**Kick-off: concentrate feeding station with protection gate**

Our dealers' dairy customers want to ration concentrate cow by cow, without stronger animals driving the eater away. We will build a fixed, automatic feeding station for one cow, with a powered protection gate, at 400 a year.

**The cow.** Up to 900 kg. She walks in forwards and backs out.
- Gate open: 1,450 mm headroom, and 680 mm clear width up to 1.1 m above the floor.
- Gate shut: 2.0 m from the trough's lip to whatever is behind her.
- Trough lip no higher than 700 mm.
- She leans with 1,500 N sideways on a fence or the gate, and 500 N down on the trough.

**Feeding.** She is known by her 134.2 kHz neck tag. Two feeds now, with room for four, at 0.8 kg a minute or more each. Feed arrives from overhead in 90 mm pipe. Nothing may trickle out when she bumps the station.

**The gate.** It opens or shuts within 5 s. While closing it pushes with no more than 150 N at its rear edge. Once shut, it holds against 500 N from a cow that tries to open it there. If power or air fails, it opens by itself.

**Space.** No more than 3.4 m long with the gate shut and 1.2 m wide. Moving parts stay below 2.6 m. Mass up to 300 kg, anchored to a concrete floor.

**Services.** 230 V, 120 W; compressed air at 6 bar; the herd network.

**Surroundings.** Ammonia, dust, wet floors, hosing down, and temperatures up to 25 K either side of fitting day.

**Making and fitting.** We are a barn-equipment fabricator. At this volume we can't keep large dedicated tools busy. On the farm, two fitters put the station up with hand tools, and a dealer's mechanic must reach the feeding drives without taking it down.

**Design reasoning**

## What the cow and the gate ask for

Three load cases lead: 1,500 N sideways on a fence or the gate, 500 N on the trough, and a cow behind who tries to lift the shut gate. The gate must close gently, hold firmly and open without power. Those demands set the drive.

## Closing the stall behind her

| Choice | Taken | Rejected, and why |
|---|---|---|
| Rear protection | Cage that tilts about the rear posts | Two side gates of 1.3 m, each with half of the rear wall: to clear 680 mm they swing out about 0.33 m a side, 1.6 m in all against 1.2 m |
| Gate drive | Air cylinder with a reservoir | Electric spindle: it locks itself, so it needs a battery to open after a power cut |
| Bore | 40 mm | 32 mm: too weak on reservoir air, see below |
| Dosing | Auger rising 20° | Flap: the portion depends on how the feed flows |
| Feed column | Hung on the fences | Standing on the floor: it would sit in the wash water |

The cage reaches 1,345 mm behind its pivot, which lies 1,000 mm up. From trough lip to rear rim that leaves 2.33 m. Raised by 42.5°, the lower rear rim clears 1000 + 1345 sin 42.5° − 385 cos 42.5° − 17 = 1,608 mm.

## A pen that bolts together

Two hoops of 48.3 × 3.2 tube stand 1,010 mm apart. The fence rails, 42.4 × 2.6, turn in by 2.6°, so each passes inside the front post and one cross clamp holds it there. Notched saddles clamp the other joints, so no one welds on the farm.

A rail loaded with 1,500 N at its vent hole, 377 mm from the rear post, carries 1500 × 377 × 633 / 1010 = 354 N m. The net section modulus there is 1,980 mm³: 179 MPa, against 235 for S235. A push at the upper rail right beside a post is worse. As a portal frame with hinged feet, the hoop puts about 850 N of it on that post's foot, and the post sees 850 × 1388 / 4797 = 246 MPa. S235 would just yield there, so the hoops are bent from S355 tube, which costs more and yields at 355 MPa. Amid the fence, both hoops share the push.

The pivot pins pass through sleeves welded into the posts, because an open hole would take most of a post's sideways stiffness.

## Lifting, sinking and holding

The cylinder runs from the rear hoop's crown to a lifting frame on the cage, above the cow. At 6 bar its rod side pulls 1,056 mm² × 0.6 = 633 N. The gate is estimated at 59 kg.

| Position | Cylinder's lever | Torque given | Torque needed |
|---|---|---|---|
| Raised | 410 mm | 260 N m | 146 N m |
| Shut | 772 mm | 489 N m | 245 N m |

- **Sinking.** The gate goes down by its weight against 0.8 bar (84 N). At the rear edge that leaves (245 − 84 × 0.772) / 1.345 = 134 N.
- **Holding.** Only when a reed switch reports "shut" does air reach the cap side. Then (754 − 84) × 0.772 + 245 = 762 N m holds the gate, or 567 N at the rear edge.
- **Failure.** The valves drop to "lift". The 4 l reservoir, at 5.5 bar, fills 0.52 l of cylinder and its hoses and ends near 6.5 × 4 / 4.6 − 1 = 4.7 bar; 3.4 bar is needed. One of 2 l would end near 4 bar, and stiff bushes or a heavier gate would use up that margin. A 32 mm cylinder with a 12 mm rod would end at 4.9 bar and give 339 N × 0.41 = 139 N m, less than the 146 needed.
- **Stop switch.** It cuts the drives and dumps the manifold, and a blocking valve on the cylinder keeps the gate from sinking.

Two buffers, 330 mm under the pivot, meet the posts. They are acetal caps on steel cores, so the plastic is only squeezed. While the gate is held shut, each pivot pin takes about 1.5 kN. A sideways push of 1,500 N at the rear edge can add 1500 × 1345 / 835 = 2.4 kN. At 30 mm, that makes 152 MPa in a 19.85 mm pin. The gate turns on the pins in flanged acetal bushes, and shims take up the weldments' widths.

## Portions that don't trickle

Each spiral has a 44 mm pitch in a 73 mm tube, 184 cm³ a turn. A portion of 50 g at 0.65 kg/l fills 42% of that, and 20 rpm gives 1 kg a minute. Loose feed needs well under 1 N m: about 7 N of feed × 0.5 friction × 35 mm. The gear motor gives 5 N m, and 12 at its peak, to break caked feed. Its two ball bearings carry the overhung spiral.

The holder has four seats 170 mm apart. Two knock-outs in the head, four plugged ports in the top box, and two spare motor outputs and two spare sensor inputs on the board await the third and fourth feed: each needs a port for its motor and one for its level sensor.

The trough is plastic, so the tag reader can lie in a pocket under its nose and read through it.

## Materials for ammonia and saliva

| Pieces | Material | Process | What it asks of the shape |
|---|---|---|---|
| Hoops, fences, cage | Steel tube: S355 for the hoops, S235 for the rest | Sawn, bent, welded; zinc, or powder on the cage | Vents and drains; one radius per bent tube |
| Clamps, lugs, carrier | S235 sheet and plate | Laser-cut, folded or rolled | Open shapes that drain |
| Top box, lid | DC01, 2 mm | Laser-cut, folded, powder coated | Corners welded before the coat |
| Column panels, chute, holder | 304, 2 and 3 mm | Laser-cut, folded | Inside radius of one thickness |
| Trough, hoppers | HDPE, 5 and 3 mm | Rotationally moulded | Wide radii, even walls |
| Dispenser bodies, hoods | PP | Injection moulded | 0.6° draft in the cores; small tools, 800 of each a year |
| Bushes, buffers | Acetal | Turned | Round |
| Pivot pins, auger hubs | 304 | Turned | Round, with few cross holes |
| Cylinder's pins | 42CrMo4 | Turned | Groove for a clip |

Cylinder, valves, gear motors, reader, gas spring and connectors are bought.

## Lines out of her reach

Mains, air and network come down a conduit beside a drop pipe. The top box sits on a carrier across the hoops' crowns, and M12 plugs join it to the column. Hoses leave through a duct and loop to the barrel. The loops have 510 mm of free length, and an estimated 360 mm is needed with the gate shut.

## Putting it up and keeping it running

Fences and cross tubes become a pen, which is clamped to the front hoop. The column rolls in, and a hand chain hoist on a portable gantry that spans the pen lifts it on to two hangers, where it is bolted. The rear hoop, gate, carrier, box, lifting frame and cylinder follow.

For service, a slide shuts off the hopper, and the drive comes out through the hatch in the column's sloping face. The roof opens for the hoods.

## Check against the brief

| Target | Verdict |
|---|---|
| 1,450 mm headroom | Met: 1,608 mm |
| 680 mm clear width | Met: 757 mm between the buffer screws' ends; about 735 mm between the raised cage's rims at 1.1 m |
| 2.0 m behind the lip; lip under 700 mm | Met: 2.33 m; 628 mm |
| 3.4 × 1.2 m; moving parts under 2.6 m | Met: 3.03 × 1.04 m; about 2.35 m for the gate, 2.53 m for the top box's open lid |
| 300 kg | To be weighed: 240 kg estimated, though a sum by groups comes nearer 270 |
| 1,500 N sideways | Shown in part: 246 MPa beside a post against 355, if the feet act as hinges; 179 against 235 in a rail. The rear posts' drilled section at the pivot and the gate's rims must be worked out before release. To be tested on its anchors |
| 500 N on the trough | To be tested: about 260 N on each upper bolt, in threads that grip 5 mm of plastic |
| 0.8 kg a minute; no trickle | To be tested by weighing and bumping; 1 kg a minute expected |
| Two feeds, room for four | Met: seats and motor outputs for four, and ports and inputs for four level sensors |
| Tag reading | To be tested |
| Gate within 5 s | To be tested: throttles set for 3 s |
| Closing push of 150 N | Steady push met by calculation: 134 N, depending on the gate's true weight; the first touch, at 0.3 m/s, is to be tested |
| 500 N against opening | Met by calculation: 567 N upward, 545 N in the worst direction at 6 bar, and just 510 N at 5.5 bar, where the pressure switch still lets it hold. The gate is to be weighed and tested; if it falls short, the switch must be set higher |
| Opens on failure | To be tested: 4.7 bar against 3.4, before friction |
| 120 W | Met by calculation: about 70 W in running. Two augers jammed at once would take 108 W from the 24 V supply, a little over 120 W at the mains, so the controller starts the augers in turn and cuts one when both together pass 3 A, not 4: 108 − 24 = 84 W, or about 95 W at the mains |
| 90 mm pipe; mains, air, network | Services met: a gland for each. The drop pipe is 90 mm, but the drop tube's top is 86 mm, and its fit on the barn's line must be settled |
| Two fitters with hand tools | Missed in part: spanners do for the joints, but the 85 kg column needs a hoist. It has to go in whole, because the front hoop's crown would bar its head from following later. The fitters' kit therefore includes the hand chain hoist and its gantry, which the buyer has yet to agree to |
| No large dedicated tools | Met for the metalwork, which is cut, bent and folded; open for the trough's mould, 0.7 m wide, which must be put to the buyer |
| Drives within reach | Met: through the hatch |
| Ammonia, hosing, 25 K | Growth met: 2.3 mm in the trough, whose bolts have 4 mm of play; corrosion and sealing to be tested. Brass can crack in ammonia, so the inserts, the M12 sockets and the blocking valve must change to stainless steel |

One hazard stays open. After a stop the gate stays where it is, and a person needs about 185 N at the rear edge to lift it. We must ask the buyer whether that will do with a cow inside.

design.py (build123d, millimetres) builds the pieces and their assembly, and ends with product, the parts list, where each made piece names the folder of its shop programs. Its other words: bodies: what moves as one, the first standing still; joins: how the copies of a body hold; joints: a tree, each at 0 in the pose drawn; after: joints that move first; holds_by: the pair that keeps a setting, or hand, or load; stops: copies that meet at the end of a range; loops: pins that close a linkage; cables: drawn only; order: each copy with the way it comes from, and how far; show: about six seconds of the product at work; stands: false if it is held, hung or bolted down; mounted: what a wall, door or bench holds; comes_out: pulls right out; carries: the load of its use; yearly: how many are made in a year; spec: the ratings, loads, sizes and flows of such a product; drives: what moves each axis. Part 1 of 4:

FILE: design.py
"""Concentrate feeding station for one cow, with a tilting protection gate and two auger dispensers.

X runs from the entry to the trough, Y across the stall, Z up; the origin lies on the floor amid the rear hoop.
"""
from functools import cache
from math import asin, atan2, cos, degrees, hypot, radians, sin, sqrt, tan

from build123d import *


SIDES = (-1, 1)
ON_BASE = (Align.CENTER, Align.CENTER, Align.MIN)
UNDER_BASE = (Align.CENTER, Align.CENTER, Align.MAX)
FROM_EDGE = (Align.CENTER, Align.MIN)
CLEAR = {4: 4.5, 5: 5.5, 6: 6.6, 8: 9, 12: 14}  # clearance holes by thread
CLINCH = {4: (5.4, 7.9, 2), 5: (6.4, 8.7, 2), 6: (8.7, 11, 4), 8: (10.5, 12.7, 5.5)}  # self-clinching nuts: shank, body, height
SHEET = 2  # box, lid and the column's panels; every fold has an inside radius of one thickness
SETBACK = 2 * SHEET
EDGE_BREAK = 0.8  # on turned pieces

# Hoops and feet
HOOP_D, HOOP_WALL, HOOP_BEND = 48.3, 3.2, 170
POST_Y, HOOP_X, CROWN_Z = 475, 1010, 1765
FOOT_L, FOOT_W, FOOT_T, ANCHOR_X = 220, 80, 8, 80
DRAIN_D = 25  # lets the zinc run out of a closed tube

# Side fences and the two cross tubes that carry the column
RAIL_D, RAIL_WALL, FENCE_L = 42.4, 2.6, 1610
LOW_RAIL_Z, TOP_RAIL_Z = 590, 1388
BAR_D, BAR_WALL, BAR_HOLE = 21.3, 2, 22.25  # the pipe comes up to 21.8
BAR_SEAT = 7  # a bar ends this far from the centre of its rail
FENCE_BAR_FIRST, FENCE_BAR_PITCH, FENCE_BAR_PLACES = 390, 155, (0, 1, 2, 3, 5, 6)
VENT_D, VENT_FIRST, VENT_PITCH, VENTS = 11, 105, 272, 4
TOE = degrees(asin((HOOP_D + RAIL_D) / 2 / HOOP_X))  # the rails pass inside the front posts
CROSS_X, UPRIGHT_Y = FENCE_L * cos(radians(TOE)), POST_Y - FENCE_L * sin(radians(TOE))
CROSS_Z, COLUMN_BOLT_Y = (660, 1320), 280
SADDLE_T, SADDLE_L, SADDLE_H, SADDLE_NOTCH, SADDLE_BOLT = 5, 92, 60, 13, 33
POST_RISE, UPRIGHT_RISE = 15, 13  # from a saddle's back to the tube that it grips
SHELL_SIZE, SHELL_BOLT, SHELL_GAP = 124, 45, 1.5  # the bolts draw the gap shut, and so squeeze both tubes
POST_SHELL_T, RAIL_SHELL_T = 3, 2.5  # the rolls bend to eight thicknesses at the tightest
CROSS_HALF = UPRIGHT_Y - RAIL_D / 2 - UPRIGHT_RISE
RAIL_START = HOOP_D / 2 + POST_RISE
SLEEVE_D, SLEEVE_WALL, SLEEVE_HOLE = 13.5, 2.3, 14.25  # welded in where a bolt clamps across a tube
CROSS_SLEEVE_D, CROSS_SLEEVE_HOLE = 17.2, 18  # wide, so that the column's bolts find their nuts
BAR_SET, SLEEVE_SET = 0.45, 0.35  # the welding jigs hold bars and sleeves against one side of their holes
HANGER_Y, HANGER_NECK, HANGER_RISE, HANGER_NOSE, HANGER_PLAY = 240, (22, 34), 10, 5, 1  # the column hangs on the upper cross tube

# Gate, in its own frame: origin on the pivot, level
PIVOT_Z, TILT = 1000, 42.5
RIM_D, RIM_WALL, RIM_BEND = 33.7, 2.6, 230
GATE_Y, GATE_R, GATE_L = 405, 385, 1345
GATE_KINK, GATE_TAPER, BOW_LEG = 400, 7, 70
BOW_VENT_D = 5  # vents and drains the cage
GATE_BAR_FIRST, GATE_BAR_PITCH, GATE_SIDE_BARS = 150, 161, 7
PLATE_T, PLATE_BACK = 5, 66
BUFFER_D, BUFFER_L, BUFFER_DROP, BUFFER_BORE, BUFFER_CHAMFER = 44, 80, 330, 20, 2
CORE_D, CORE_L, CORE_FLOOR, CORE_HOLE, CORE_TIGHT = 30, 74, 36, 13, 0.1  # the buffer's steel core
PAD_L, PAD_W, PAD_T = 60, 70, 6  # doubles the gate plate under a buffer's nut
BUFFER_X = -(HOOP_D + BUFFER_D) / 2
BOSS_D, BOSS_L, BOSS_INSIDE = 45, 45, 10
BUSH_D, BUSH_BORE, BUSH_L, BUSH_FLANGE_D, BUSH_FLANGE_T, BUSH_TIGHT = 25, 20.2, 20, 36, 3, 0.1  # the press closes the bore by 0.1
PIN_D, PIN_HOLE, PIN_HEAD_D, PIN_HEAD_T, PIN_END_PLAY = 19.85, 20.3, 34, 6, 1
PIN_GRIP_D, PIN_GRIP_R, PIN_GRIP_DEPTH = 4, 11, 4  # for a pin spanner, in line with the cross hole
PIVOT_SLEEVE_D, PIVOT_SLEEVE_L, PIVOT_SLEEVE_HOLE = 28, 54, 28.25  # welded through the post, whose strength it restores
SHIM_D, SHIM_BORE, SHIM_T, SHIMS = 28, 20, 2, 2  # on each side of a boss; moved across, they take up 4 mm a side of the weldments' widths
PIN_HEAD_Y = GATE_Y - BOSS_INSIDE - BUSH_FLANGE_T - SHIMS * SHIM_T - PIN_END_PLAY
PIN_L = POST_Y + PIVOT_SLEEVE_L / 2 - PIN_HEAD_Y

# Lifting frame on the gate
LIFT_BEND, LIFT_Y, LIFT_FOOT, LIFT_LEAN = 70, 60, 665, 7
LIFT_FRONT_Z, LIFT_REAR_Z, LIFT_BOLT = 700, 560, 48
STRAP_T, STRAP_W, STRAP_LEG = 2, 36, 65
LUG_T = 6
LUG_Y = LIFT_Y - RIM_D / 2 - LUG_T  # inner faces of cheeks and crown lugs
BRIDGE_X, BRIDGE_RISE, BRIDGE_BAND = -815, 82, 16
HEAD_PIN = (-1303, 601)  # rod eye, in the gate's frame
FOOT_PIN = (-98, 1766)  # barrel's eye, on the crown of the rear hoop
LINK_PIN_D, LINK_HOLE, LINK_HEAD_D, LINK_HEAD_T, LINK_GROOVE_D, LINK_GROOVE_W, LINK_TAIL = 11.9, 12.3, 18, 4, 9, 1.15, 4  # groove for DIN 6799 9
LINK_GRIP = 2 * (LUG_Y + LUG_T) + 1
SPACER_D, SPACER_BORE, EYE_W, EYE_BORE, EYE_R = 20, 12.5, 16, 12, 15
SPACER_L = LUG_Y - EYE_W / 2 - 0.5

# Air cylinder, ISO 15552, bore 40, stroke 500
CYL_BORE, CYL_STROKE, CYL_SQUARE, CYL_CAP, CYL_MOUNT, CYL_BODY, CYL_ROD, CYL_PISTON = 40, 500, 54, 33, 25, 105, 16, 39
CYL_FRONT, CYL_TIES = CYL_MOUNT + CYL_BODY + CYL_STROKE, 38
PORT_D, PORT_PITCH, PORT_DEPTH, THROTTLE_H = 13.2, 1.337, 8, 14  # G1/4
PILOT_H, HOSE_TIE_Z = 31, (200, 430)  # the blocking valve's pilot port, and the ties round the barrel

# Carrier, hose duct and top box
CARRIER_T, CARRIER_W, CARRIER_END, CARRIER_BOLT_Y = 3, 300, 22, 110
SKIRT_START, SKIRT_LOW, SKIRT_STEP, SKIRT_RUN, SKIRT_DEEP = 32, 20, 570, 120, 70
DUCT_START, DUCT_W, DUCT_H = 52, 120, 50
BOX_X, BOX_L, BOX_W, BOX_H, LID_H, SEAL_H = 625, 730, 500, 203, 25, 3
BOX_Z = CROWN_Z + HOOP_D / 2 + CARRIER_T
SEAM_H = BOX_H + SEAL_H / 2
BOX_BOLT_X = 325
HINGE_X, HINGE_W, HINGE_LEAF, HINGE_T, HINGE_OUT, HINGE_SCREW, LID_SWING = 222, 46, 22, 5, 7, (14, 14), 100
STAY_X, STAY_FOOT, STAY_HEAD, STAY_LUG_T, STAY_LUG_W, STAY_LUG_H = -337, (228, 150), (-157, 209), 3, 40, 20  # gas spring: its eyes as (y, z)
STAY_D, STAY_ROD, STAY_BODY, STAY_EYE_W, STAY_EYE_L, STAY_PIN, STAY_PIN_L, STAY_THREAD_L = 15, 6, 220, 9.6, 20, 8, 10, 11
WALL_RIB_L, WALL_RIB_W, WALL_RIB_T, WALL_RIB_H, WALL_RIB_RELIEF = 660, 25, 3, 175, 4  # takes the gas spring's push on the hinges
BREATHER_AT, BOX_EARTH, LID_EARTH, WASHER_T = (-110, 190), (-165, 70), (310, -190), 1.6
HASP_W, HASP_L, HASP_LAP, HASP_TAB, LOCK_H = 36, 64, 18, 20, 178
SWITCH_PLATE_W, SWITCH_PLATE_H, SWITCH_PLATE_Z, SWITCH_D = 136, 120, 113, 22
SWITCH_AT, SWITCH_SCREWS = (0, -24), ((0, 42), (-42, -44), (42, -44))
HOSE_HOLE_D, HOSE_HOLE_H = 32, 27
HOSES = {"rod": (-5, 4, 8), "cap": (5, 4, 8), "reed 1": (-6, -5, 3.5), "reed 2": (0, -6, 3.5), "pilot": (6, -5, 4)}  # y, z and diameter in that hole
GLAND_D = 16
GLANDS = {"mains": (-215, 172), "network": (-175, 172), "air": (-135, 172)}  # y and height in the front wall
SOCKETS = {"motor 1": (-205, 128), "motor 2": (-165, 128), "reader": (-125, 128), "sensor 1": (-20, 128), "sensor 2": (20, 128)}  # likewise
SPARE_PORTS = ((60, 128), (100, 128), (140, 128), (180, 128))  # for the sockets of a third and a fourth motor and feed sensor
SOCKET_OUT, SOCKET_IN, PLUG_THREAD, PLUG_L = 12, 14, 8, 40  # M12 connectors, IEC 61076-2
SERVICE_AT, SERVICE_PITCH, SILENCER_AT, ISOLATOR_AT = (155, 90), 110, (40, 50), (305, 78)  # x and height on the left wall
STUB_L, ISOLATOR_STEM, ISOLATOR_SIZE = 14, 24, (45, 56, 44)  # what reaches in through that wall
SWITCH_L, CLIP_ON, STOP_VALVE_SIZE = 48, 12, (30, 44, 46)  # a block clips on the end of a switch's stem

# Inside the box, from the middle of the deck
DECK_L, DECK_W, DECK_H, DECK_FOOT = 600, 430, 20, 40
DECK_Z = BOX_Z + SHEET + DECK_H
BOARD_AT, BOARD_L, BOARD_W, BOARD_T, BOARD_INSET, STANDOFF_L, STANDOFF_D = (120, 30), 190, 100, 1.6, 5, 12, 4.2
BOARD_CORNER, BOARD_HOLE_D, BOARD_PROP, SUPPLY_PITCH = 3, 3.2, (12.5, 38), 5.08
BOARD_HOLES = [(i * (BOARD_L / 2 - BOARD_INSET), j * (BOARD_W / 2 - BOARD_INSET)) for i in SIDES for j in SIDES] + [(BOARD_PROP[0], j * BOARD_PROP[1]) for j in SIDES]
PLUGS = {"motor 1": (-74, -41), "motor 2": (-50, -41), "motor 3": (-26, -41), "motor 4": (-2, -41), "valves": (27, -41), "stop": (49, -41), "supply": (66, -41),
         "reed 1": (-80, 41), "reed 2": (-67, 41), "pressure": (-49, 41), "sensor 1": (-32, 41), "sensor 2": (-18, 41), "sensor 3": (-4, 41), "reader": (26, 41), "network": (50, 41), "sensor 4": (70, 41)}
DIN_AT, DIN_L, DIN_SCREW, DIN_H = (10, -160), 100, 38, 7.5
BREAKER_Y, BREAKER_H, SUPPLY_Y, SUPPLY_SIZE = -28, 51, 25, (125.2, 40, 113.5)
EARTH_AT = (265, -195)
VALVE_AT, VALVE_SIZE, VALVE_SCREW, VALVE_PITCH, FITTING_L = (-170, -30), (66, 80, 22), 30, 40, 16
VALVE_PORTS = {"rod": (-1, -4), "cap": (-1, 12), "pilot": (-1, 28), "supply": (1, -14), "exhaust": (1, 14)}  # end face and y
TANK_AT, TANK_D, TANK_L, TANK_H, TANK_SCREWS, TANK_FOOT_T, TANK_CRADLE_PITCH = (-120, 140), 150, 260, 82, (288, 60), 2.5, 140  # the screws lie beyond its ends, where a driver reaches them

# Feed column
COLUMN_W, COLUMN_Z, ROOF_Z, STRIP_Z, STRIP_DEPTH = 714, 315, 1872, 1885, 87
ROOF_L, ROOF_LEDGE, ROOF_SCREW, ROOF_SCREW_Y = 225, 30, 17, (-250, 0, 250)  # comes off for the hoods
LIFTING_HOLE_D, LIFTING_HOLE_AT = 20, (1560, 1835)
CLIP_Y, CLIP_Z, CLIP_HOLE, CLIP_EYE = -338, (1000, 1250, 1500), 6.5, 5.5  # for the reader's lead
BACK_X = CROSS_X - RAIL_D / 2
COVER_W, COVER_END, COVER_SCREW_X = COLUMN_W - 2 * SHEET, 1545, 1525
HEAD_X, HEAD_TOP, HEAD_BROW, HEAD_LOW, HEAD_SLOPE, HEAD_ROOF_END = 1045, 1872, 1720, 1290, 46.5, 1335
HEAD_LOW_X = HEAD_X + (HEAD_BROW - HEAD_LOW) / tan(radians(HEAD_SLOPE))
HEAD_SCREW_Z, APRON_SCREW_Z = (1835, 1580, 1325), (1250, 950)
HOPPER_BAY_X, HOPPER_BAY_W, HEAD_GROMMET = 1135, 670, (1090, -215)  # a bay for four hoppers
KNOCKOUT_W, KNOCKOUT_SLIT, KNOCKOUT_TAB, KNOCKOUT_TAB_PITCH = 168, 2, 3, 130  # shuts an outer place until a hopper is fitted there
HATCH_L, HATCH_SCREW_Y, HATCH_SCREW_AT, WINDOW_W, WINDOW_START, WINDOW_L = 570, 335, (40, 290, 540), 630, 10, 400  # the drives come out here
CLEAT_Y, CLEAT_W, CLEAT_FOOT, CLEAT_L, CLEAT_ANGLE, CLEAT_LEAD = 220, 50, 30, 26, 15, 8.5  # the unscrewed hatch hangs on the window's lower edge
APRON_X, APRON_TOP, APRON_STEP, APRON_LOW, APRON_TONGUE = 1435, 1288, 919, 625, 540
TONGUE_LIP, TONGUE_LIP_ANGLE = 24, 30  # so steep that no pellet stays on it
TONGUE_PROP = (104, 112)  # the tongue's sides prop it on the trough's back wall
CHUTE_X, CHUTE_TOP, CHUTE_LOW, CHUTE_MOUTH, CHUTE_THROAT = 1460, 1665, 925, 630, 150
DEFLECTOR_Z, DEFLECTOR_W, DEFLECTOR_TIP, DEFLECTOR_LEG, DEFLECTOR_L, DEFLECTOR_ANGLE = 1010, 200, 158, 30, 85, 40

# Trough: origin at the foot of its back wall
TROUGH_WALL, TROUGH_EDGE, TROUGH_RIM, BOWL_CORNER, DRAFT = 5, 14, 12, 30, 2
TROUGH_H, TROUGH_Y, TROUGH_NOSE_Y, TROUGH_PARALLEL = 593, 345, 277, 120  # the column leaves room for a moulding that is 1.5 % large
TROUGH_NOSE, TROUGH_LIP, TROUGH_WING, TROUGH_CHIN = (-662, 130), (-579, 291), -165, -545
BOWL_PROFILE = ((-600, 427), (-420, 80), (-130, 80), (-42, 200), (-28, 650), (-600, 650))
BOWL_Y, BOWL_CREASE = 224, 250  # half width at the chin, and the height where the sides turn in
READER_X, READER_SIZE, READER_FLANGE, READER_SCREW, READER_LEAD = -470, (48, 200, 60), (90, 280, 4), (30, 128), -60
BEAD_X, BEAD_Y, BEAD_L, BEAD_R, BEAD_DEPTH = -260, (-180, 60, 180), 260, 25, 12
CHANNEL_X, CHANNEL_BEND, CHANNEL_CLIP_X = -60, 70, (-370, -170)  # a fourth bead, open to the side, takes the reader's lead
RIVET_NUT = {5: (7, 11, 13), 8: (11, 18, 16)}  # hole, flange and length as set; the thread starts behind the bulge
RIVET_NUT_FLANGE, RIVET_NUT_BULGE, RIB_GRIP, TROUGH_BOLT_Z = 1.5, 2, 0.2, (420, 870, CROSS_Z[0])
TROUGH_BOLT_HOLE, WIDE_WASHER = 12, (8.4, 21, 4)  # the trough grows 2.3 mm against the steel in 25 K; washers to DIN 7349
TROUGH_VENT_D, NOSE_VENT_H, SIDE_VENT = 12, 230, (-350, 180)
TROUGH_X, TROUGH_Z = BACK_X - SHEET - RIVET_NUT_FLANGE, COLUMN_Z + SHEET

# Dispensers: origin where the hopper's axis meets the auger's, X along the auger
FEEDER_X, FEEDER_Z, FEEDER_RISE, FEEDER_PITCH = 1280, 1745, 20, 170
FEEDER_PLACES = [(k - 1.5) * FEEDER_PITCH for k in range(4)]
FEEDERS = FEEDER_PLACES[1:3]
BODY_D, BODY_BORE, BODY_START, BODY_SEAT, BODY_END, CORE_DRAFT = 82, 73, -62, 105, 140, 0.6
BODY_FLANGE_D, BODY_FLANGE_T, BODY_SCREW, INSERT_BOSS_D = 122, 3.5, 52, 16
INSERT = {4: (5.6, 4), 6: (8, 12.7)}  # heat-set inserts: hole and length
INSERT_HOLE_L = 14
BRANCH_D, BRANCH_BORE, BRANCH_H, NECK_SCREW_H = 76, 69, 78, 66
SLIDE_H, SLIDE_W, SLIDE_NOSE, SLIDE_TRAVEL, SLIDE_OPEN, SLIDE_TAB, SLIDE_PLAY = 48, 60, 33, 62, -61, 18, 0.5  # shuts the hopper off for service
SLIDE_SCREW, SLIDE_ARM_W, SLIDE_LUG_W, SLIDE_LUG_T = (-30, 46), 14, 13, 4
CAP_SEAT_D, CAP_D, CAP_L, CAP_FLANGE_T = 76, 75.6, 14, 3
MOTOR_D, MOTOR_L, MOTOR_PILOT_D, MOTOR_PILOT_L, MOTOR_PCD, SHAFT_D, SHAFT_L, SHAFT_FLAT = 52, 115, 32, 3, 40, 12, 38, 5
SEAL_D, SEAL_L, CAP_BORE, CAP_RECESS, CAP_SINK_D, CAP_THREAD_L, CAP_PILOT_L = 22, 7, 14, 3.5, 11.2, 10, 13
HUB_D, HUB_L, HUB_START, HUB_SCREW = 46, 30, -46, 10
HUB_BORE_L = SHAFT_L + BODY_START - CAP_FLANGE_T - HUB_START  # the hub stands on the shaft's end
SPIRAL_W, SPIRAL_T, SPIRAL_PITCH, SPIRAL_TURNS, SPIRAL_START = 12, 6, 44, 3.5, 4  # it ends short of the screw that pegs the hood
SPIRAL_R = (HUB_D + SPIRAL_W) / 2
HOOD_D, HOOD_WALL, HOOD_START, HOOD_END, HOOD_SCREW, SPOUT_X, SPOUT_D, SPOUT_L = 89, 3, 115, 216, 128, 178, 62, 130
PILOT_D = 3.3  # for M4 and for 4.2 tapping screws
PEG_BOSS_D, PEG_BOSS_H = 9, 8  # a tapping screw holds in the boss, and its tip pegs the piece inside
CAP_SCREW_COUNT = 3  # evenly round the cap from straight down, so that the auger's thrust can't tilt it; a hexagon key reaches them through the hatch
HOLDER_T, HOLDER_W, HOLDER_TOP, HOLDER_SIDE, HOLDER_RETURN, HOLDER_BOLT_Z = 3, 670, 185, 85, 34, (1730, 1835)

# Hoppers: origin at the foot of the funnel
HOPPER_WALL, HOPPER_EDGE, HOPPER_W, HOPPER_H, HOPPER_SHOULDER, HOPPER_FRONT, HOPPER_BACK = 3, 12, 156, 177, 105, -145, 53
HOPPER_FOOT, HOPPER_TAPER, HOOK_END, HOOK_ROOT, NECK_D, NECK_L, NECK_EDGE, OUTLET_D, INLET_D = 52, 70, 132, 6, 68.6, 26, 6, 56, 100
SENSOR_D, SENSOR_H, SENSOR_L, SENSOR_OUT = 18, 142, 60, 36  # M18 x 1
PIPE_X, PIPE_D, PIPE_WALL, PIPE_L, PIPE_DIP, PIPE_LEAN = -73, 90, 2.7, 820, 20, (0, -6)
DROP_TUBE_D, DROP_TUBE_L, DROP_TUBE_WALL, DROP_SPIGOT_L, DROP_RIBS, DROP_RIB_PITCH = 86, 235, 2, 30, 4, 24  # clear, so that the feed can be seen
CUFF_LIP, CUFF_T, CUFF_GRIP = 5, 4, 0.8
CONDUIT_TURN, CONDUIT_START, CONDUIT_D, CONDUIT_WALL, CONDUIT_L, TIE_H = -70, 75, 28, 1.5, 1000, (105, 690)
CONDUIT_OUT = (PIPE_D + CONDUIT_D) / 2


# ---------------------------------------------------------------- modelling aids

def facing(point, way, across=None):
    """A place whose Z points along way."""
    return Location(Plane(origin=point, z_dir=way, x_dir=across) if across else Plane(origin=point, z_dir=way))


def bent_line(corners, radius):
    """The centre line of a bent tube: straights between the corners, joined by arcs."""
    corners, edges = [Vector(c) for c in corners], []
    at = corners[0]
    for before, corner, after in zip(corners, corners[1:], corners[2:]):
        come, go = (corner - before).normalized(), (after - corner).normalized()
        tangent = radius * tan(radians(come.get_angle(go) / 2))
        start, end = corner - come * tangent, corner + go * tangent
        if (start - at).length > 1e-6:
            edges.append(Edge.make_line(at, start))
        edges.append(Edge.make_tangent_arc(start, come, end))
        at = end
    return Wire([*edges, Edge.make_line(at, corners[-1])])


def tube_along(corners, radius, d, wall):
    """Sweeps a tube along a bent line."""
    with BuildSketch(Plane(origin=corners[0], z_dir=Vector(corners[1]) - Vector(corners[0]))) as ring:
        Circle(d / 2)
        Circle(d / 2 - wall, mode=Mode.SUBTRACT)
    sweep(ring.sketch, path=bent_line(corners, radius))


def drill(point, way, d, depth):
    """A hole from point along way."""
    add(Solid.make_cylinder(d / 2, depth, Plane(origin=point, z_dir=way)), mode=Mode.SUBTRACT)


def drill_through(point, way, d, reach):
    """A hole through all that lies within reach on both sides of point."""
    drill(Vector(point) - Vector(way).normalized() * reach, way, d, 2 * reach)


def fold(on, middle, outward, width, angle=90, t=SHEET, radius=None):
    """Adds a fold at an edge of the sheet that lies on a plane. Gives the plane of the flange: origin amid the fold's end, Y outward."""
    radius = radius or t
    at, out = on.from_local_coords((*middle, 0)), (on.x_dir * outward[0] + on.y_dir * outward[1]).normalized()
    along = out.cross(on.z_dir)
    axis = Axis(at + on.z_dir * (t + radius if angle > 0 else -radius), along * (1 if angle > 0 else -1))
    section = Plane(origin=at + on.z_dir * t / 2, x_dir=along, z_dir=out) * Face.make_rect(width, t)
    add(Solid.revolve(section, abs(angle), axis))
    turn = lambda v: v.rotate(Axis((0, 0, 0), axis.direction), abs(angle))
    return Plane(origin=axis.position + turn(at - axis.position), x_dir=along, z_dir=turn(on.z_dir))


def flange(on, width, length, t=SHEET):
    """Adds a plain flange on the plane that a fold gives."""
    with BuildSketch(on) as blank:
        Rectangle(width, length, align=FROM_EDGE)
    extrude(blank.sketch, t)


def walls(length, width, height):
    """Folds four walls up round a floor."""
    # The corners are welded shut and dressed before the coat; the welds aren't drawn
    for outward, span, reach in (((1, 0), width, length), ((-1, 0), width, length), ((0, 1), length, width), ((0, -1), length, width)):
        edge = reach / 2 - SETBACK
        wall = fold(Plane.XY, (outward[0] * edge, outward[1] * edge), outward, span - 2 * SETBACK - SHEET)
        flange(wall, span - 2 * SETBACK - SHEET, SHEET)
        flange(wall.shift_origin(wall.from_local_coords((0, SHEET, 0))), span - 2 * SHEET - 0.6, height - SETBACK - SHEET)


def straight_tube(d, wall, length):
    with BuildPart() as tube:
        with BuildSketch():
            Circle(d / 2)
            Circle(d / 2 - wall, mode=Mode.SUBTRACT)
        extrude(amount=length)
    return tube.part


# ---------------------------------------------------------------- places

GATE = Pos(0, 0, PIVOT_Z) * Rot(0, TILT, 0)
FENCES = [Pos(0, side * POST_Y, 0) * Rot(0, 0, -side * TOE) for side in SIDES]
BOX = Pos(BOX_X, 0, BOX_Z)
DECK = Pos(BOX_X, 0, DECK_Z)
TROUGH = Pos(TROUGH_X, 0, TROUGH_Z)
FEEDER = [Pos(FEEDER_X, y, FEEDER_Z) * Rot(0, -FEEDER_RISE, 0) for y in FEEDERS]
RISE = Vector(cos(radians(FEEDER_RISE)), 0, sin(radians(FEEDER_RISE)))
NECK = Vector(-RISE.Z, 0, RISE.X)  # the branch stands square to the auger, as the mould's slides run
HOPPER = [Pos(Vector(FEEDER_X, y, FEEDER_Z) + NECK * BRANCH_H) for y in FEEDERS]
HOLDER = Plane(origin=Vector(FEEDER_X, 0, FEEDER_Z) + RISE * BODY_SEAT, x_dir=(0, 1, 0), z_dir=RISE)
BACK = Plane(origin=(BACK_X, 0, COLUMN_Z), x_dir=(0, -1, 0), z_dir=(-1, 0, 0))
APRON = Plane(origin=(APRON_X, 0, APRON_STEP), x_dir=(0, 1, 0), z_dir=(1, 0, 0))
CHUTE = Plane(origin=(CHUTE_X, 0, CHUTE_LOW), x_dir=(0, 1, 0), z_dir=(1, 0, 0))
SHIELD = Plane(origin=(HEAD_X, 0, HEAD_BROW), x_dir=(0, 1, 0), z_dir=(1, 0, 0))
HATCH = Plane(origin=(HEAD_X, 0, HEAD_BROW), x_dir=(0, 1, 0), z_dir=(-sin(radians(HEAD_SLOPE)), 0, -cos(radians(HEAD_SLOPE))))
SWITCH_PLATE = Plane(origin=(-BOX_L / 2, 0, SWITCH_PLATE_Z), x_dir=(0, -1, 0), z_dir=(-1, 0, 0))  # in the box's frame
BROW_FOLD = SETBACK * tan(radians((90 - HEAD_SLOPE) / 2))  # from the brow's corner to the ends of its fold


def at(place, *point):
    """Where a point of a placed piece lies."""
    return (place * Pos(*point)).position


def way(place, *direction):
    """Where a direction of a placed piece points."""
    return at(place, *direction) - place.position


ROD_EYE = at(GATE, HEAD_PIN[0], 0, HEAD_PIN[1])
BARREL_EYE = Vector(FOOT_PIN[0], 0, FOOT_PIN[1])
CYL_CLOSED = (ROD_EYE - BARREL_EYE).length  # set by the rod eye's thread, so that the buffers meet the posts before the piston meets its cap
CYL_TRAVEL = hypot(HEAD_PIN[0] - FOOT_PIN[0], HEAD_PIN[1] + PIVOT_Z - FOOT_PIN[1]) - CYL_CLOSED
CYLINDER = facing(BARREL_EYE, ROD_EYE - BARREL_EYE, Vector(0, 1, 0).cross(ROD_EYE - BARREL_EYE))
REED_Z = [CYL_MOUNT + CYL_CAP + CYL_PISTON / 2 + travel for travel in (0, CYL_TRAVEL)]  # over the piston's magnet; they slide in their slot
PORT_Z = (CYL_MOUNT + CYL_CAP / 2, CYL_FRONT - CYL_CAP / 2)

STAY_PINS = [BOX * facing((STAY_X, *eye), (1, 0, 0), across) for eye, across in ((STAY_FOOT, (0, 0, 1)), (STAY_HEAD, (0, -1, 0)))]
HINGE_AXIS = Axis(at(BOX, 0, -BOX_W / 2 - HINGE_OUT, SEAM_H), (1, 0, 0))
STAY_EYES = [at(pin, 0, 0, STAY_PIN_L / 2) for pin in STAY_PINS]
STAY = facing(STAY_EYES[0], STAY_EYES[1] - STAY_EYES[0], (1, 0, 0))
STAY_CLOSED = (STAY_EYES[1] - STAY_EYES[0]).length
STAY_TRAVEL = ((STAY_EYES[1] - HINGE_AXIS.position).rotate(Axis.X, LID_SWING) + HINGE_AXIS.position - STAY_EYES[0]).length - STAY_CLOSED

HOOP_LINE = [(0, -POST_Y, 0), (0, -POST_Y, CROWN_Z - FOOT_T), (0, POST_Y, CROWN_Z - FOOT_T), (0, POST_Y, 0)]
REAR_Y = GATE_Y - (GATE_L - GATE_KINK) * tan(radians(GATE_TAPER))
RIM_LINE = [(-BOW_LEG, -GATE_Y, 0), (-GATE_KINK, -GATE_Y, 0), (-GATE_L, -REAR_Y, 0), (-GATE_L, REAR_Y, 0), (-GATE_KINK, GATE_Y, 0), (-BOW_LEG, GATE_Y, 0)]
BOW_LINE = [(-BOW_LEG, 0, GATE_R), (GATE_R, 0, GATE_R), (GATE_R, 0, -GATE_R), (-BOW_LEG, 0, -GATE_R)]
FENCE_BARS = [FENCE_BAR_FIRST + k * FENCE_BAR_PITCH for k in FENCE_BAR_PLACES]
RAIL_VENTS = [VENT_FIRST + k * VENT_PITCH for k in range(VENTS)]


def gate_bars():
    """Evenly along each side, one in each rear corner and one amid the rear."""
    rim = bent_line(RIM_LINE, RIM_BEND)
    runs = [GATE_BAR_FIRST + k * GATE_BAR_PITCH for k in range(GATE_SIDE_BARS)]
    runs.append((runs[-1] + rim.length / 2) / 2)
    runs += [rim.length / 2, *(rim.length - run for run in runs[::-1])]
    return [rim.position_at(run / rim.length) for run in runs]


GATE_BARS = gate_bars()


def lift_clamps(side):
    """The side and the rear clamp of a lifting tube: origin in the rim, X along it, Z up the tube's leg."""
    along = Vector(cos(radians(GATE_TAPER)), side * sin(radians(GATE_TAPER)), 0)
    foot = (-LIFT_FOOT, side * (GATE_Y - (LIFT_FOOT - GATE_KINK) * tan(radians(GATE_TAPER))), GATE_R)
    return facing(foot, (0, 0, 1), along), facing((-GATE_L, side * LIFT_Y, GATE_R), (0, 0, 1), (0, 1, 0))


def lift_line(side):
    front, rear = lift_clamps(side)
    lean = tan(radians(LIFT_LEAN))
    start = RIM_D / 2 * (1 + sin(radians(LIFT_LEAN)))
    knee = at(front, -lean * (LIFT_FRONT_Z - GATE_R - LIFT_BOLT), 0, LIFT_FRONT_Z - GATE_R)
    return [at(front, lean * (LIFT_BOLT - start), 0, start), knee, Vector(knee.X, side * LIFT_Y, LIFT_FRONT_Z),
            Vector(-GATE_L, side * LIFT_Y, LIFT_REAR_Z), at(rear, 0, 0, RIM_D / 2)]


LIFT_RUN = (lift_line(1)[2] - lift_line(1)[3]).normalized()
BRIDGE = facing(Vector(-GATE_L, 0, LIFT_REAR_Z) + LIFT_RUN * ((BRIDGE_X + GATE_L) / LIFT_RUN.X), LIFT_RUN, (0, 1, 0))


# ---------------------------------------------------------------- frame

def make_front_hoop():
    with BuildPart() as hoop:
        tube_along(HOOP_LINE, HOOP_BEND, HOOP_D, HOOP_WALL)
        for side in SIDES:
            drill_through((0, side * (CARRIER_BOLT_Y + SLEEVE_SET), CROWN_Z - FOOT_T), (0, 0, 1), SLEEVE_HOLE, HOOP_D)
    return hoop.part


def make_rear_hoop():
    """The same hoop, with the seats of the pivot sleeves and the pins' cross bolts."""
    with BuildPart() as hoop:
        add(make_front_hoop())
        for side in SIDES:
            drill_through((0, side * POST_Y, PIVOT_Z - FOOT_T), (0, 1, 0), PIVOT_SLEEVE_HOLE, HOOP_D)
            drill_through((0, side * POST_Y, PIVOT_Z - FOOT_T), (1, 0, 0), CLEAR[8], HOOP_D)
    return hoop.part


def make_pivot_sleeve():
    with BuildPart() as sleeve:
        Cylinder(PIVOT_SLEEVE_D / 2, PIVOT_SLEEVE_L, align=ON_BASE)
        Hole(PIN_HOLE / 2)
        chamfer(sleeve.edges().filter_by(GeomType.CIRCLE), EDGE_BREAK)
        drill_through((0, 0, PIVOT_SLEEVE_L / 2), (1, 0, 0), CLEAR[8], PIVOT_SLEEVE_D)
    return sleeve.part


def make_foot():
    with BuildPart() as foot:
        with BuildSketch():
            RectangleRounded(FOOT_L, FOOT_W, 8)
            Circle(DRAIN_D / 2, mode=Mode.SUBTRACT)
            with GridLocations(2 * ANCHOR_X, 0, 2, 1):
                Circle(CLEAR[12] / 2, mode=Mode.SUBTRACT)
        extrude(amount=FOOT_T)
    return foot.part


def make_crown_lug():
    """Forks over the crown of the rear hoop and carries the cylinder; origin in the crown."""
    pin = (FOOT_PIN[0], FOOT_PIN[1] - CROWN_Z)
    with BuildPart() as lug:
        with BuildSketch() as outline:
            Polygon((-124, 22), (-112, -64), (0, -38), (0, HOOP_D / 2), (46, HOOP_D / 2), (46, 62), (5, 92), (-42, 72), align=None)
            fillet(outline.vertices().filter_by(lambda v: v.Y > 65), 40)
            fillet(outline.vertices().filter_by(lambda v: v.X < -100), 8)
            Circle(HOOP_D / 2, mode=Mode.SUBTRACT)
            with Locations(pin):
                Circle(LINK_HOLE / 2, mode=Mode.SUBTRACT)
            with Locations((-101, -48)):
                Circle(8 / 2, mode=Mode.SUBTRACT)
        extrude(amount=LUG_T)
    return lug.part


def make_fence_rail():
    """Origin on the rear post's axis; the bars enter from +Z, and the front end is mitred."""
    with BuildPart() as rail:
        with BuildSketch(Plane.YZ.offset(RAIL_START)):
            Circle(RAIL_D / 2)
            Circle(RAIL_D / 2 - RAIL_WALL, mode=Mode.SUBTRACT)
        extrude(amount=FENCE_L)
        split(bisect_by=Plane(origin=(FENCE_L, 0, 0), z_dir=(1, 0, 1)), keep=Keep.BOTTOM)
        for x in FENCE_BARS:
            drill((x, 0, 0), (0, 0, 1), BAR_HOLE, RAIL_D)
        for x in RAIL_VENTS:
            drill_through((x, 0, 0), (0, 1, 0), VENT_D, RAIL_D)
    return rail.part


def make_fence_upright():
    height = TOP_RAIL_Z - LOW_RAIL_Z
    with BuildPart() as upright:
        with BuildSketch(Plane.XY.offset(-RAIL_D)):
            Circle(RAIL_D / 2)
            Circle(RAIL_D / 2 - RAIL_WALL, mode=Mode.SUBTRACT)
        extrude(amount=height + 2 * RAIL_D)
        split(bisect_by=Plane(origin=(0, 0, 0), z_dir=(1, 0, 1)), keep=Keep.TOP)
        split(bisect_by=Plane(origin=(0, 0, height), z_dir=(1, 0, -1)), keep=Keep.TOP)
    return upright.part


def make_fence_bar():
    return straight_tube(BAR_D, BAR_WALL, TOP_RAIL_Z - LOW_RAIL_Z - 2 * BAR_SEAT)


def make_cross_tube():
    with BuildPart() as tube:
        with BuildSketch(Plane.XZ):
            Circle(RAIL_D / 2)
            Circle(RAIL_D / 2 - RAIL_WALL, mode=Mode.SUBTRACT)
        extrude(amount=CROSS_HALF, both=True)
        for side in SIDES:
            drill_through((0, side * (COLUMN_BOLT_Y + SLEEVE_SET), 0), (1, 0, 0), CROSS_SLEEVE_HOLE, RAIL_D)
    return tube.part


def make_crown_sleeve():
    return straight_tube(SLEEVE_D, SLEEVE_WALL, HOOP_D)


def make_cross_sleeve():
    return straight_tube(CROSS_SLEEVE_D, SLEEVE_WALL, RAIL_D)


def make_hanger():
    """Stands on the upper cross tube and reaches through the column's back; origin in the tube."""
    (under, seat), inside = HANGER_NECK, -RAIL_D / 2 - SHEET - HANGER_PLAY
    tip, top = inside - HANGER_NOSE, seat + HANGER_RISE
    with BuildPart() as hanger:
        with BuildSketch():
            Polygon((tip, under), (-19, under), (-19, 0), (16, 0), (16, 24), (0, seat), (inside, seat), (inside, top - 4), (inside - 2, top), (tip, top), align=None)
            Circle(RAIL_D / 2, mode=Mode.SUBTRACT)
        extrude(amount=LUG_T)
    return hanger.part


def saddle(tube_d, rise):
    """Half of a tee clamp: a channel whose flanges are notched for a tube that runs along Y."""
    with BuildPart() as half:
        with BuildSketch():
            Rectangle(SADDLE_L, SADDLE_H - 4 * SADDLE_T)
            Circle(12 / 2, mode=Mode.SUBTRACT)  # zinc drain
            with GridLocations(2 * SADDLE_BOLT, 0, 2, 1):
                Circle(CLEAR[8] / 2, mode=Mode.SUBTRACT)
        extrude(amount=SADDLE_T)
        for side in SIDES:
            jaw = fold(Plane.XY, (0, side * (SADDLE_H / 2 - 2 * SADDLE_T)), (0, side), SADDLE_L, t=SADDLE_T)
            flange(jaw, SADDLE_L, rise + SADDLE_NOTCH - 2 * SADDLE_T, SADDLE_T)
        drill_through((0, 0, tube_d / 2 + rise), (0, 1, 0), tube_d, SADDLE_H)
    return half.part


def make_post_saddle():
    return saddle(HOOP_D, POST_RISE)


def make_upright_saddle():
    return saddle(RAIL_D, UPRIGHT_RISE)


def shell(tube_d, t):
    """Half of a cross clamp, for a tube along Y through the origin; it opens toward +Z."""
    r = tube_d / 2
    face = r - SHELL_GAP / 2
    with BuildPart() as half:
        with BuildSketch(Plane.XZ):
            Circle(r + t)
            Circle(r, mode=Mode.SUBTRACT)
            split(bisect_by=Plane.XZ, keep=Keep.TOP)
        extrude(amount=SHELL_SIZE / 2, both=True)
        for side in SIDES:
            leg = Plane(origin=(side * r, 0, 0), x_dir=(0, side, 0), z_dir=(side, 0, 0))
            flange(leg, SHELL_SIZE, face - 2 * t, t)
            ear = fold(leg, (0, face - 2 * t), (0, 1), SHELL_SIZE, t=t)
            flange(ear, SHELL_SIZE, SHELL_SIZE / 2 - r - 2 * t, t)
            for end in SIDES:
                drill((side * SHELL_BOLT, end * SHELL_BOLT, 0), (0, 0, 1), CLEAR[8], r)
    return half.part


def make_post_shell():
    return shell(HOOP_D, POST_SHELL_T)


def make_rail_shell():
    return shell(RAIL_D, RAIL_SHELL_T)


def make_carrier():
    """Lies on both crowns; origin over the rear one, on its underside."""
    t, half = CARRIER_T, CARRIER_W / 2 - 2 * CARRIER_T
    length = HOOP_X - 2 * SKIRT_START
    with BuildPart() as carrier:
        with BuildSketch():
            with Locations((HOOP_X / 2, 0)):
                RectangleRounded(HOOP_X + 2 * CARRIER_END, 2 * half - 4 * t, 6)
                Rectangle(length, 2 * half)
            RectangleRounded(2 * DUCT_START - 2, 2 * (LUG_Y + LUG_T + 8), 5, mode=Mode.SUBTRACT)  # room for the crown lugs
            with Locations([(x, side * CARRIER_BOLT_Y) for x in (0, BOX_X - BOX_BOLT_X, BOX_X + BOX_BOLT_X, HOOP_X) for side in SIDES]):
                Circle(CLEAR[8] / 2, mode=Mode.SUBTRACT)
        extrude(amount=t)
        for side in SIDES:
            skirt = fold(Plane.XY, (HOOP_X / 2, side * half), (0, side), length, -90, t)
            steps = ((SKIRT_START, t), (SKIRT_START, SKIRT_LOW), (SKIRT_STEP, SKIRT_LOW), (SKIRT_STEP + SKIRT_RUN, SKIRT_DEEP), (HOOP_X - SKIRT_START, SKIRT_DEEP), (HOOP_X - SKIRT_START, t))
            with BuildSketch(skirt):
                Polygon([(side * (x - HOOP_X / 2), depth - t) for x, depth in steps], align=None)
            extrude(amount=t, dir=skirt.z_dir)
    return carrier.part


def make_hose_duct():
    t, length = CARRIER_T, BOX_X - BOX_L / 2 - DUCT_START - 4
    with BuildPart() as duct:
        with BuildSketch():
            Rectangle(length, DUCT_W - 4 * t, align=(Align.MIN, Align.CENTER))
        extrude(amount=t)
        for side in SIDES:
            flange(fold(Plane.XY, (length / 2, side * (DUCT_W / 2 - 2 * t)), (0, side), length, t=t), length, DUCT_H - 2 * t, t)
    return duct.part


# ---------------------------------------------------------------- gate

def make_gate_rim():
    """The upper rim; turned over, the lower one. The bars enter from -Z."""
    with BuildPart() as rim:
        tube_along(RIM_LINE, RIM_BEND, RIM_D, RIM_WALL)
        for bar in GATE_BARS:
            drill(bar, (0, 0, -1), BAR_HOLE, RIM_D)
    return rim.part


def make_gate_bow():
    with BuildPart() as bow:
        tube_along(BOW_LINE, GATE_R, RIM_D, RIM_WALL)
        drill((-BOW_LEG / 2, 0, -GATE_R), (0, 0, -1), BOW_VENT_D, RIM_D)
    return bow.part


def make_gate_bar():
    return straight_tube(BAR_D, BAR_WALL, 2 * (GATE_R - BAR_SEAT))


def make_gate_plate():
    """Shields the cow's flank and keeps her out of the pivot; one shape serves both sides."""
    r = GATE_R - RIM_D / 2
    with BuildPart() as plate:
        with BuildSketch():
            Circle(r)
            split(bisect_by=Plane.YZ, keep=Keep.TOP)
            Rectangle(PLATE_BACK, 2 * r, align=(Align.MAX, Align.CENTER))
            Circle(BOSS_D / 2 + 0.2, mode=Mode.SUBTRACT)
            with Locations([(BUFFER_X, side * BUFFER_DROP) for side in SIDES]):
                Circle(CORE_HOLE / 2, mode=Mode.SUBTRACT)
        extrude(amount=PLATE_T)
    return plate.part


def make_pivot_boss():
    with BuildPart() as boss:
        Cylinder(BOSS_D / 2, BOSS_L, align=ON_BASE)
        Cylinder(BUSH_D / 2, BOSS_L, align=ON_BASE, mode=Mode.SUBTRACT)
        chamfer(boss.edges().filter_by(GeomType.CIRCLE), EDGE_BREAK)
    return boss.part


def make_pivot_bush():
    """The flange lies on z = 0, the sleeve points to -Z."""
    with BuildPart() as bush:
        Cylinder((BUSH_D + BUSH_TIGHT) / 2, BUSH_L, align=UNDER_BASE)
        chamfer(bush.edges().sort_by(Axis.Z)[0], EDGE_BREAK)
        Cylinder(BUSH_FLANGE_D / 2, BUSH_FLANGE_T, align=ON_BASE)
        Hole(BUSH_BORE / 2)
        chamfer(bush.faces().sort_by(Axis.Z)[-1].inner_wires()[0].edges(), EDGE_BREAK)
    return bush.part


def make_pivot_pin():
    with BuildPart() as pin:
        Cylinder(PIN_D / 2, PIN_L, align=ON_BASE)
        Cylinder(PIN_HEAD_D / 2, PIN_HEAD_T, align=UNDER_BASE)
        ends = pin.faces().sort_by(Axis.Z)
        chamfer(ends[0].edges() + ends[-1].edges(), EDGE_BREAK)
        drill_through((0, 0, POST_Y - PIN_HEAD_Y), (1, 0, 0), CLEAR[8], PIN_D)
        for side in SIDES:
            drill((side * PIN_GRIP_R, 0, -PIN_HEAD_T), (0, 0, 1), PIN_GRIP_D, PIN_GRIP_DEPTH)
    return pin.part


def make_buffer():
    """A cap on its core: the plastic is only squeezed."""
    with BuildPart() as buffer:
        Cylinder(BUFFER_D / 2, BUFFER_L, align=ON_BASE)
        chamfer(buffer.edges().sort_by(Axis.Z)[-1], BUFFER_CHAMFER)
        with Locations(Rot(180, 0, 0)):
            CounterBoreHole(BUFFER_BORE / 2, (CORE_D - CORE_TIGHT) / 2, CORE_L)
        chamfer(buffer.faces().sort_by(Axis.Z)[0].inner_wires()[0].edges(), EDGE_BREAK)
    return buffer.part


def make_buffer_core():
    with BuildPart() as core:
        Cylinder(CORE_D / 2, CORE_L, align=ON_BASE)
        chamfer(core.edges().sort_by(Axis.Z)[-1], EDGE_BREAK)
        with Locations((0, 0, CORE_L)):
            CounterBoreHole(CORE_HOLE / 2, BUFFER_BORE / 2, CORE_L - CORE_FLOOR)
    return core.part


def make_buffer_pad():
    """Origin in the buffer's screw."""
    with BuildPart() as pad:
        with BuildSketch():
            with Locations((-PLATE_BACK / 2 - BUFFER_X, 0)):
                RectangleRounded(PAD_L, PAD_W, 8)
            Circle(CORE_HOLE / 2, mode=Mode.SUBTRACT)
        extrude(amount=PAD_T)
    return pad.part


def lifting_tube(side):
    with BuildPart() as tube:
        tube_along(lift_line(side), LIFT_BEND, RIM_D, RIM_WALL)
        for clamp in lift_clamps(side):
            drill_through(at(clamp, 0, 0, LIFT_BOLT), way(clamp, 0, 1, 0), CLEAR[8], RIM_D)
    return tube.part


def make_right_lifting_tube():
    return lifting_tube(-1)


def make_left_lifting_tube():
    with BuildPart() as tube:
        add(mirror(make_right_lifting_tube(), Plane.XZ, mode=Mode.PRIVATE))
    return tube.part


def make_cheek():
    """Gusset in the rear corner of a lifting tube; origin in the cylinder's pin."""
    back = -GATE_L - HEAD_PIN[0] - 4
    with BuildPart() as cheek:
        with BuildSketch() as outline:
            Polygon((back, -125), (back + 22, -125), (105, -28), (105, -6), (-8, 26), (back, -30), align=None)
            fillet(outline.vertices().sort_by(Axis.Y)[-1], 18)
            Circle(LINK_HOLE / 2, mode=Mode.SUBTRACT)
        extrude(amount=LUG_T)
    return cheek.part


def make_bridge():
    """Ties the lifting tubes, and arches over the cylinder that passes between them."""
    top = BRIDGE_RISE - BRIDGE_BAND
    with BuildPart() as bridge:
        with BuildSketch() as outline:
            Polygon((-LIFT_Y - 8, 0), (LIFT_Y + 8, 0), (22, BRIDGE_RISE), (-22, BRIDGE_RISE), align=None)
            fillet(outline.vertices().group_by(Axis.Y)[-1], 15)
            Polygon((-LIFT_Y + 6, 0), (LIFT_Y - 6, 0), (14, top), (-14, top), align=None, mode=Mode.SUBTRACT)
            with GridLocations(2 * LIFT_Y, 0, 2, 1):
                Circle(RIM_D / 2, mode=Mode.SUBTRACT)
        extrude(amount=LUG_T)
    return bridge.part


def make_rim_strap():
    """Wraps the rim, which runs along X, and takes a lifting tube between its legs."""
    with BuildPart() as strap:
        with BuildSketch(Plane.YZ):
            Circle(RIM_D / 2 + STRAP_T)
            Circle(RIM_D / 2, mode=Mode.SUBTRACT)
            split(bisect_by=Plane.XZ, keep=Keep.TOP)
        extrude(amount=STRAP_W / 2, both=True)
        for side in SIDES:
            with BuildSketch(Plane(origin=(0, side * RIM_D / 2, 0), x_dir=(-side, 0, 0), z_dir=(0, side, 0))) as leg:
                Rectangle(STRAP_W, STRAP_LEG, align=FROM_EDGE)
                fillet(leg.vertices().group_by(Axis.Y)[-1], 12)
                with Locations((0, LIFT_BOLT)):
                    Circle(CLEAR[8] / 2, mode=Mode.SUBTRACT)
            extrude(amount=STRAP_T)
    return strap.part


def make_link_pin():
    with BuildPart() as pin:
        Cylinder(LINK_PIN_D / 2, LINK_GRIP + LINK_GROOVE_W + LINK_TAIL, align=ON_BASE)
        Cylinder(LINK_HEAD_D / 2, LINK_HEAD_T, align=UNDER_BASE)
        ends = pin.faces().sort_by(Axis.Z)
        chamfer(ends[0].edges() + ends[-1].edges(), EDGE_BREAK)
        with BuildSketch(Plane.XY.offset(LINK_GRIP)):
            Circle(LINK_PIN_D)
            Circle(LINK_GROOVE_D / 2, mode=Mode.SUBTRACT)
        extrude(amount=LINK_GROOVE_W, mode=Mode.SUBTRACT)
    return pin.part


def make_eye_spacer():
    return straight_tube(SPACER_D, (SPACER_D - SPACER_BORE) / 2, SPACER_L)


# ---------------------------------------------------------------- air cylinder (bought): origin in the barrel's eye, Z along the rod

def make_cylinder_caps():
    """Both end caps with their tie rods, the swivel eye and the rod's gland."""
    with BuildPart() as caps:
        for port in PORT_Z:
            with BuildSketch(Plane.XY.offset(port)):
                RectangleRounded(CYL_SQUARE, CYL_SQUARE, 7)
            extrude(amount=CYL_CAP / 2, both=True)
            drill((CYL_SQUARE / 2, 0, port), (-1, 0, 0), PORT_D, PORT_DEPTH + 3)
        with BuildSketch(Plane.XY.offset(CYL_MOUNT)):
            with GridLocations(CYL_TIES, CYL_TIES, 2, 2):
                Circle(5 / 2)
        extrude(amount=CYL_FRONT - CYL_MOUNT)
        with BuildSketch(Plane.XZ):
            Circle(EYE_R)
            Rectangle(2 * EYE_R, CYL_MOUNT, align=FROM_EDGE)
            Circle(EYE_BORE / 2, mode=Mode.SUBTRACT)
        extrude(amount=EYE_W / 2, both=True)
        with Locations((0, 0, CYL_FRONT)):
            Cylinder(35 / 2, 18, align=ON_BASE)
        drill((0, 0, CYL_FRONT - CYL_CAP), (0, 0, 1), CYL_ROD + 0.1, 60)
    return caps.part


def make_cylinder_barrel():
    with BuildPart() as barrel:
        with BuildSketch(Plane.XY.offset(CYL_MOUNT + CYL_CAP)):
            RectangleRounded(CYL_SQUARE - 4, CYL_SQUARE - 4, 7)
            Circle(CYL_BORE / 2 + 0.05, mode=Mode.SUBTRACT)
            with GridLocations(CYL_TIES, CYL_TIES, 2, 2):
                Circle(5.2 / 2, mode=Mode.SUBTRACT)
            with Locations([(0, side * (CYL_SQUARE / 2 - 2)) for side in SIDES]):
                Rectangle(5, 7, mode=Mode.SUBTRACT)  # sensor slots
        extrude(amount=CYL_STROKE + CYL_PISTON)
    return barrel.part

def make_cylinder_rod():
    """Piston, rod, lock nut and rod eye."""
    with BuildPart() as rod:
        with Locations((0, 0, CYL_MOUNT + CYL_CAP)):
            Cylinder(CYL_BORE / 2, CYL_PISTON, align=ON_BASE)
            Cylinder(CYL_ROD / 2, CYL_CLOSED - CYL_MOUNT - CYL_CAP, align=ON_BASE)
        with BuildSketch(Plane.XY.offset(CYL_CLOSED - 56)):
            RegularPolygon(19 / 2, 6, major_radius=False)
        extrude(amount=22)
        with BuildSketch(Plane.XZ):
            with Locations((0, CYL_CLOSED)):
                Circle(EYE_R)
        extrude(amount=EYE_W / 2, both=True)
        drill_through((0, 0, CYL_CLOSED), (0, 1, 0), EYE_BORE, EYE_W)
    return rod.part


def make_throttle():
    """Elbow flow control, G1/4; its 8 mm push-in points to +X."""
    with BuildPart() as throttle:
        Cylinder(PORT_D / 2, PORT_DEPTH, align=UNDER_BASE)
        Cylinder(9, THROTTLE_H + 9, align=ON_BASE)
        Cylinder(4, THROTTLE_H + 13, align=ON_BASE)
        with BuildSketch(Plane.YZ):
            with Locations((0, THROTTLE_H)):
                Circle(7)
        extrude(amount=24)
    return throttle.part


def make_blocking_valve():
    """Sits in the port like a throttle, and shuts it unless its pilot has air; a button on top vents it by hand."""
    with BuildPart() as valve:
        add(make_throttle())
        Cylinder(10, PILOT_H + 6, align=ON_BASE)
        Cylinder(4, PILOT_H + 10, align=ON_BASE)
        with BuildSketch(Plane.YZ):
            with Locations((0, PILOT_H)):
                Circle(4.5)
        extrude(amount=24)
    return valve.part


def make_hose_tie():
    """Round the barrel, with the rod's hose on -Y and the two thin lines on +Y."""
    half = CYL_SQUARE / 2 - 2
    with BuildPart() as tie:
        with BuildSketch() as band:
            for grow, mode in ((1.4, Mode.ADD), (0, Mode.SUBTRACT)):
                with BuildSketch(mode=Mode.PRIVATE) as bundle:
                    Polygon((-half, -half), (0, -half - 9), (half, -half), (half, half), (0, half + 5.5), (-half, half), align=None)
                    fillet(bundle.vertices(), 7)
                    if grow:
                        offset(amount=grow)
                add(bundle.sketch, mode=mode)
        extrude(band.sketch, 4.8)
    return tie.part


def make_reed_switch():
    with BuildPart() as reed:
        Box(5, 6, 28, align=(Align.CENTER, Align.MIN, Align.CENTER))
    return reed.part


# ---------------------------------------------------------------- top box

HINGE_SCREWS = [(side * HINGE_X + end * HINGE_SCREW[0]) for side in SIDES for end in SIDES]
BOX_BOLTS = [(i * BOX_BOLT_X, j * CARRIER_BOLT_Y) for i in SIDES for j in SIDES]
DECK_NUTS = {"rail": [(DIN_AT[0], DIN_AT[1] + side * DIN_SCREW) for side in SIDES],
             "valve": [(VALVE_AT[0], VALVE_AT[1] + side * VALVE_SCREW) for side in SIDES],
             "tank": [(TANK_AT[0] + i * TANK_SCREWS[0] / 2, TANK_AT[1] + j * TANK_SCREWS[1] / 2) for i in SIDES for j in SIDES]}
STUBS = {"filtered": (SERVICE_AT[0] - SERVICE_PITCH / 2, SERVICE_AT[1]), "raw": (SERVICE_AT[0] + SERVICE_PITCH / 2, SERVICE_AT[1]), "exhaust": SILENCER_AT}
STOP_PORTS = {"in": -8, "out": -25}
STANDOFFS = [(BOARD_AT[0] + x, BOARD_AT[1] + y) for x, y in BOARD_HOLES]


def make_box():
    with BuildPart() as box:
        with BuildSketch():
            Rectangle(BOX_L - 2 * SETBACK, BOX_W - 2 * SETBACK)
            with Locations(BOX_BOLTS):
                Circle(CLEAR[8] / 2, mode=Mode.SUBTRACT)
        extrude(amount=SHEET)
        walls(BOX_L, BOX_W, BOX_H)
        for x in HINGE_SCREWS:
            drill((x, -BOX_W / 2, SEAM_H - HINGE_SCREW[1]), (0, 1, 0), CLINCH[5][0], SHEET)
        drill((0, BOX_W / 2, LOCK_H), (0, -1, 0), CLINCH[6][0], SHEET)
        for y, z in (*GLANDS.values(), *SOCKETS.values(), *SPARE_PORTS):
            drill((BOX_L / 2, y, z), (-1, 0, 0), GLAND_D + 0.5, SHEET)
        for x, z in STUBS.values():
            drill((x, BOX_W / 2, z), (0, -1, 0), GLAND_D + 0.5, SHEET)
        drill((ISOLATOR_AT[0], BOX_W / 2, ISOLATOR_AT[1]), (0, -1, 0), SWITCH_D + 0.5, SHEET)
        drill((-BOX_L / 2, 0, HOSE_HOLE_H), (1, 0, 0), HOSE_HOLE_D, SHEET)
        drill((*BREATHER_AT, 0), (0, 0, 1), GLAND_D + 0.5, SHEET)
        drill((BOX_L / 2, *BOX_EARTH), (-1, 0, 0), 6, SHEET)
        drill(SWITCH_PLATE.from_local_coords(SWITCH_AT), (1, 0, 0), 44, SHEET)
        for spot in SWITCH_SCREWS:
            drill(SWITCH_PLATE.from_local_coords(spot), (1, 0, 0), CLINCH[5][0], SHEET)
    return box.part


def make_lid():
    """Lies upside down; the hinge side is +Y."""
    with BuildPart() as lid:
        with BuildSketch():
            Rectangle(BOX_L - 2 * SETBACK, BOX_W - 2 * SETBACK)
        extrude(amount=SHEET)
        walls(BOX_L, BOX_W, LID_H)
        for x in HINGE_SCREWS:
            drill((x, BOX_W / 2, LID_H + SEAL_H / 2 - HINGE_SCREW[1]), (0, -1, 0), CLINCH[5][0], SHEET)
        drill((LID_EARTH[0], -LID_EARTH[1], 0), (0, 0, 1), 6, SHEET)
    return lid.part


def make_wall_rib():
    """Stitch-welded on edge inside the hinge wall; origin in the box's rear corner, whose weld it clears."""
    with BuildPart() as rib:
        with BuildSketch() as outline:
            Polygon((0, WALL_RIB_RELIEF), (WALL_RIB_RELIEF, 0), (WALL_RIB_L, 0), (WALL_RIB_L, WALL_RIB_W), (0, WALL_RIB_W), align=None)
            fillet(outline.vertices().group_by(Axis.X)[-1].sort_by(Axis.Y)[-1], 20)
        extrude(amount=WALL_RIB_T)
    return rib.part


def make_stay_lug():
    """Welded on edge; origin in the gas spring's pin."""
    with BuildPart() as lug:
        with BuildSketch() as outline:
            Polygon((-STAY_LUG_W / 2, -STAY_LUG_H), (STAY_LUG_W / 2, -STAY_LUG_H), (7, 9), (-7, 9), align=None)
            fillet(outline.vertices().group_by(Axis.Y)[-1], 6)
            Circle(6.2 / 2, mode=Mode.SUBTRACT)
        extrude(amount=STAY_LUG_T)
    return lug.part


def stay_eye(z, toward):
    with BuildSketch(Plane.YZ) as eye:
        with Locations((0, z)):
            Circle(STAY_D / 2)
            with Locations((0, toward * STAY_EYE_L / 2)):
                Rectangle(8, STAY_EYE_L)
            Circle(STAY_PIN / 2 + 0.05, mode=Mode.SUBTRACT)
    extrude(eye.sketch, STAY_EYE_W / 2, both=True)


def make_stay_rod():
    """Of the bought gas spring: origin in the rod's eye, Z toward the lid."""
    piston = STAY_CLOSED - STAY_EYE_L - STAY_BODY + 5 + STAY_TRAVEL
    with BuildPart() as rod:
        stay_eye(0, 1)
        with Locations((0, 0, STAY_EYE_L)):
            Cylinder(STAY_ROD / 2, piston - STAY_EYE_L, align=ON_BASE)
        with Locations((0, 0, piston)):
            Cylinder(12 / 2, 10, align=ON_BASE)
    return rod.part


def make_stay_tube():
    top = STAY_CLOSED - STAY_EYE_L
    with BuildPart() as tube:
        stay_eye(STAY_CLOSED, -1)
        with Locations((0, 0, top)):
            Cylinder(STAY_D / 2, STAY_BODY, align=UNDER_BASE)
        drill((0, 0, top - 5), (0, 0, -1), 12.1, STAY_BODY - 10)
        drill((0, 0, top - 5), (0, 0, -1), STAY_ROD + 0.1, STAY_BODY)
    return tube.part
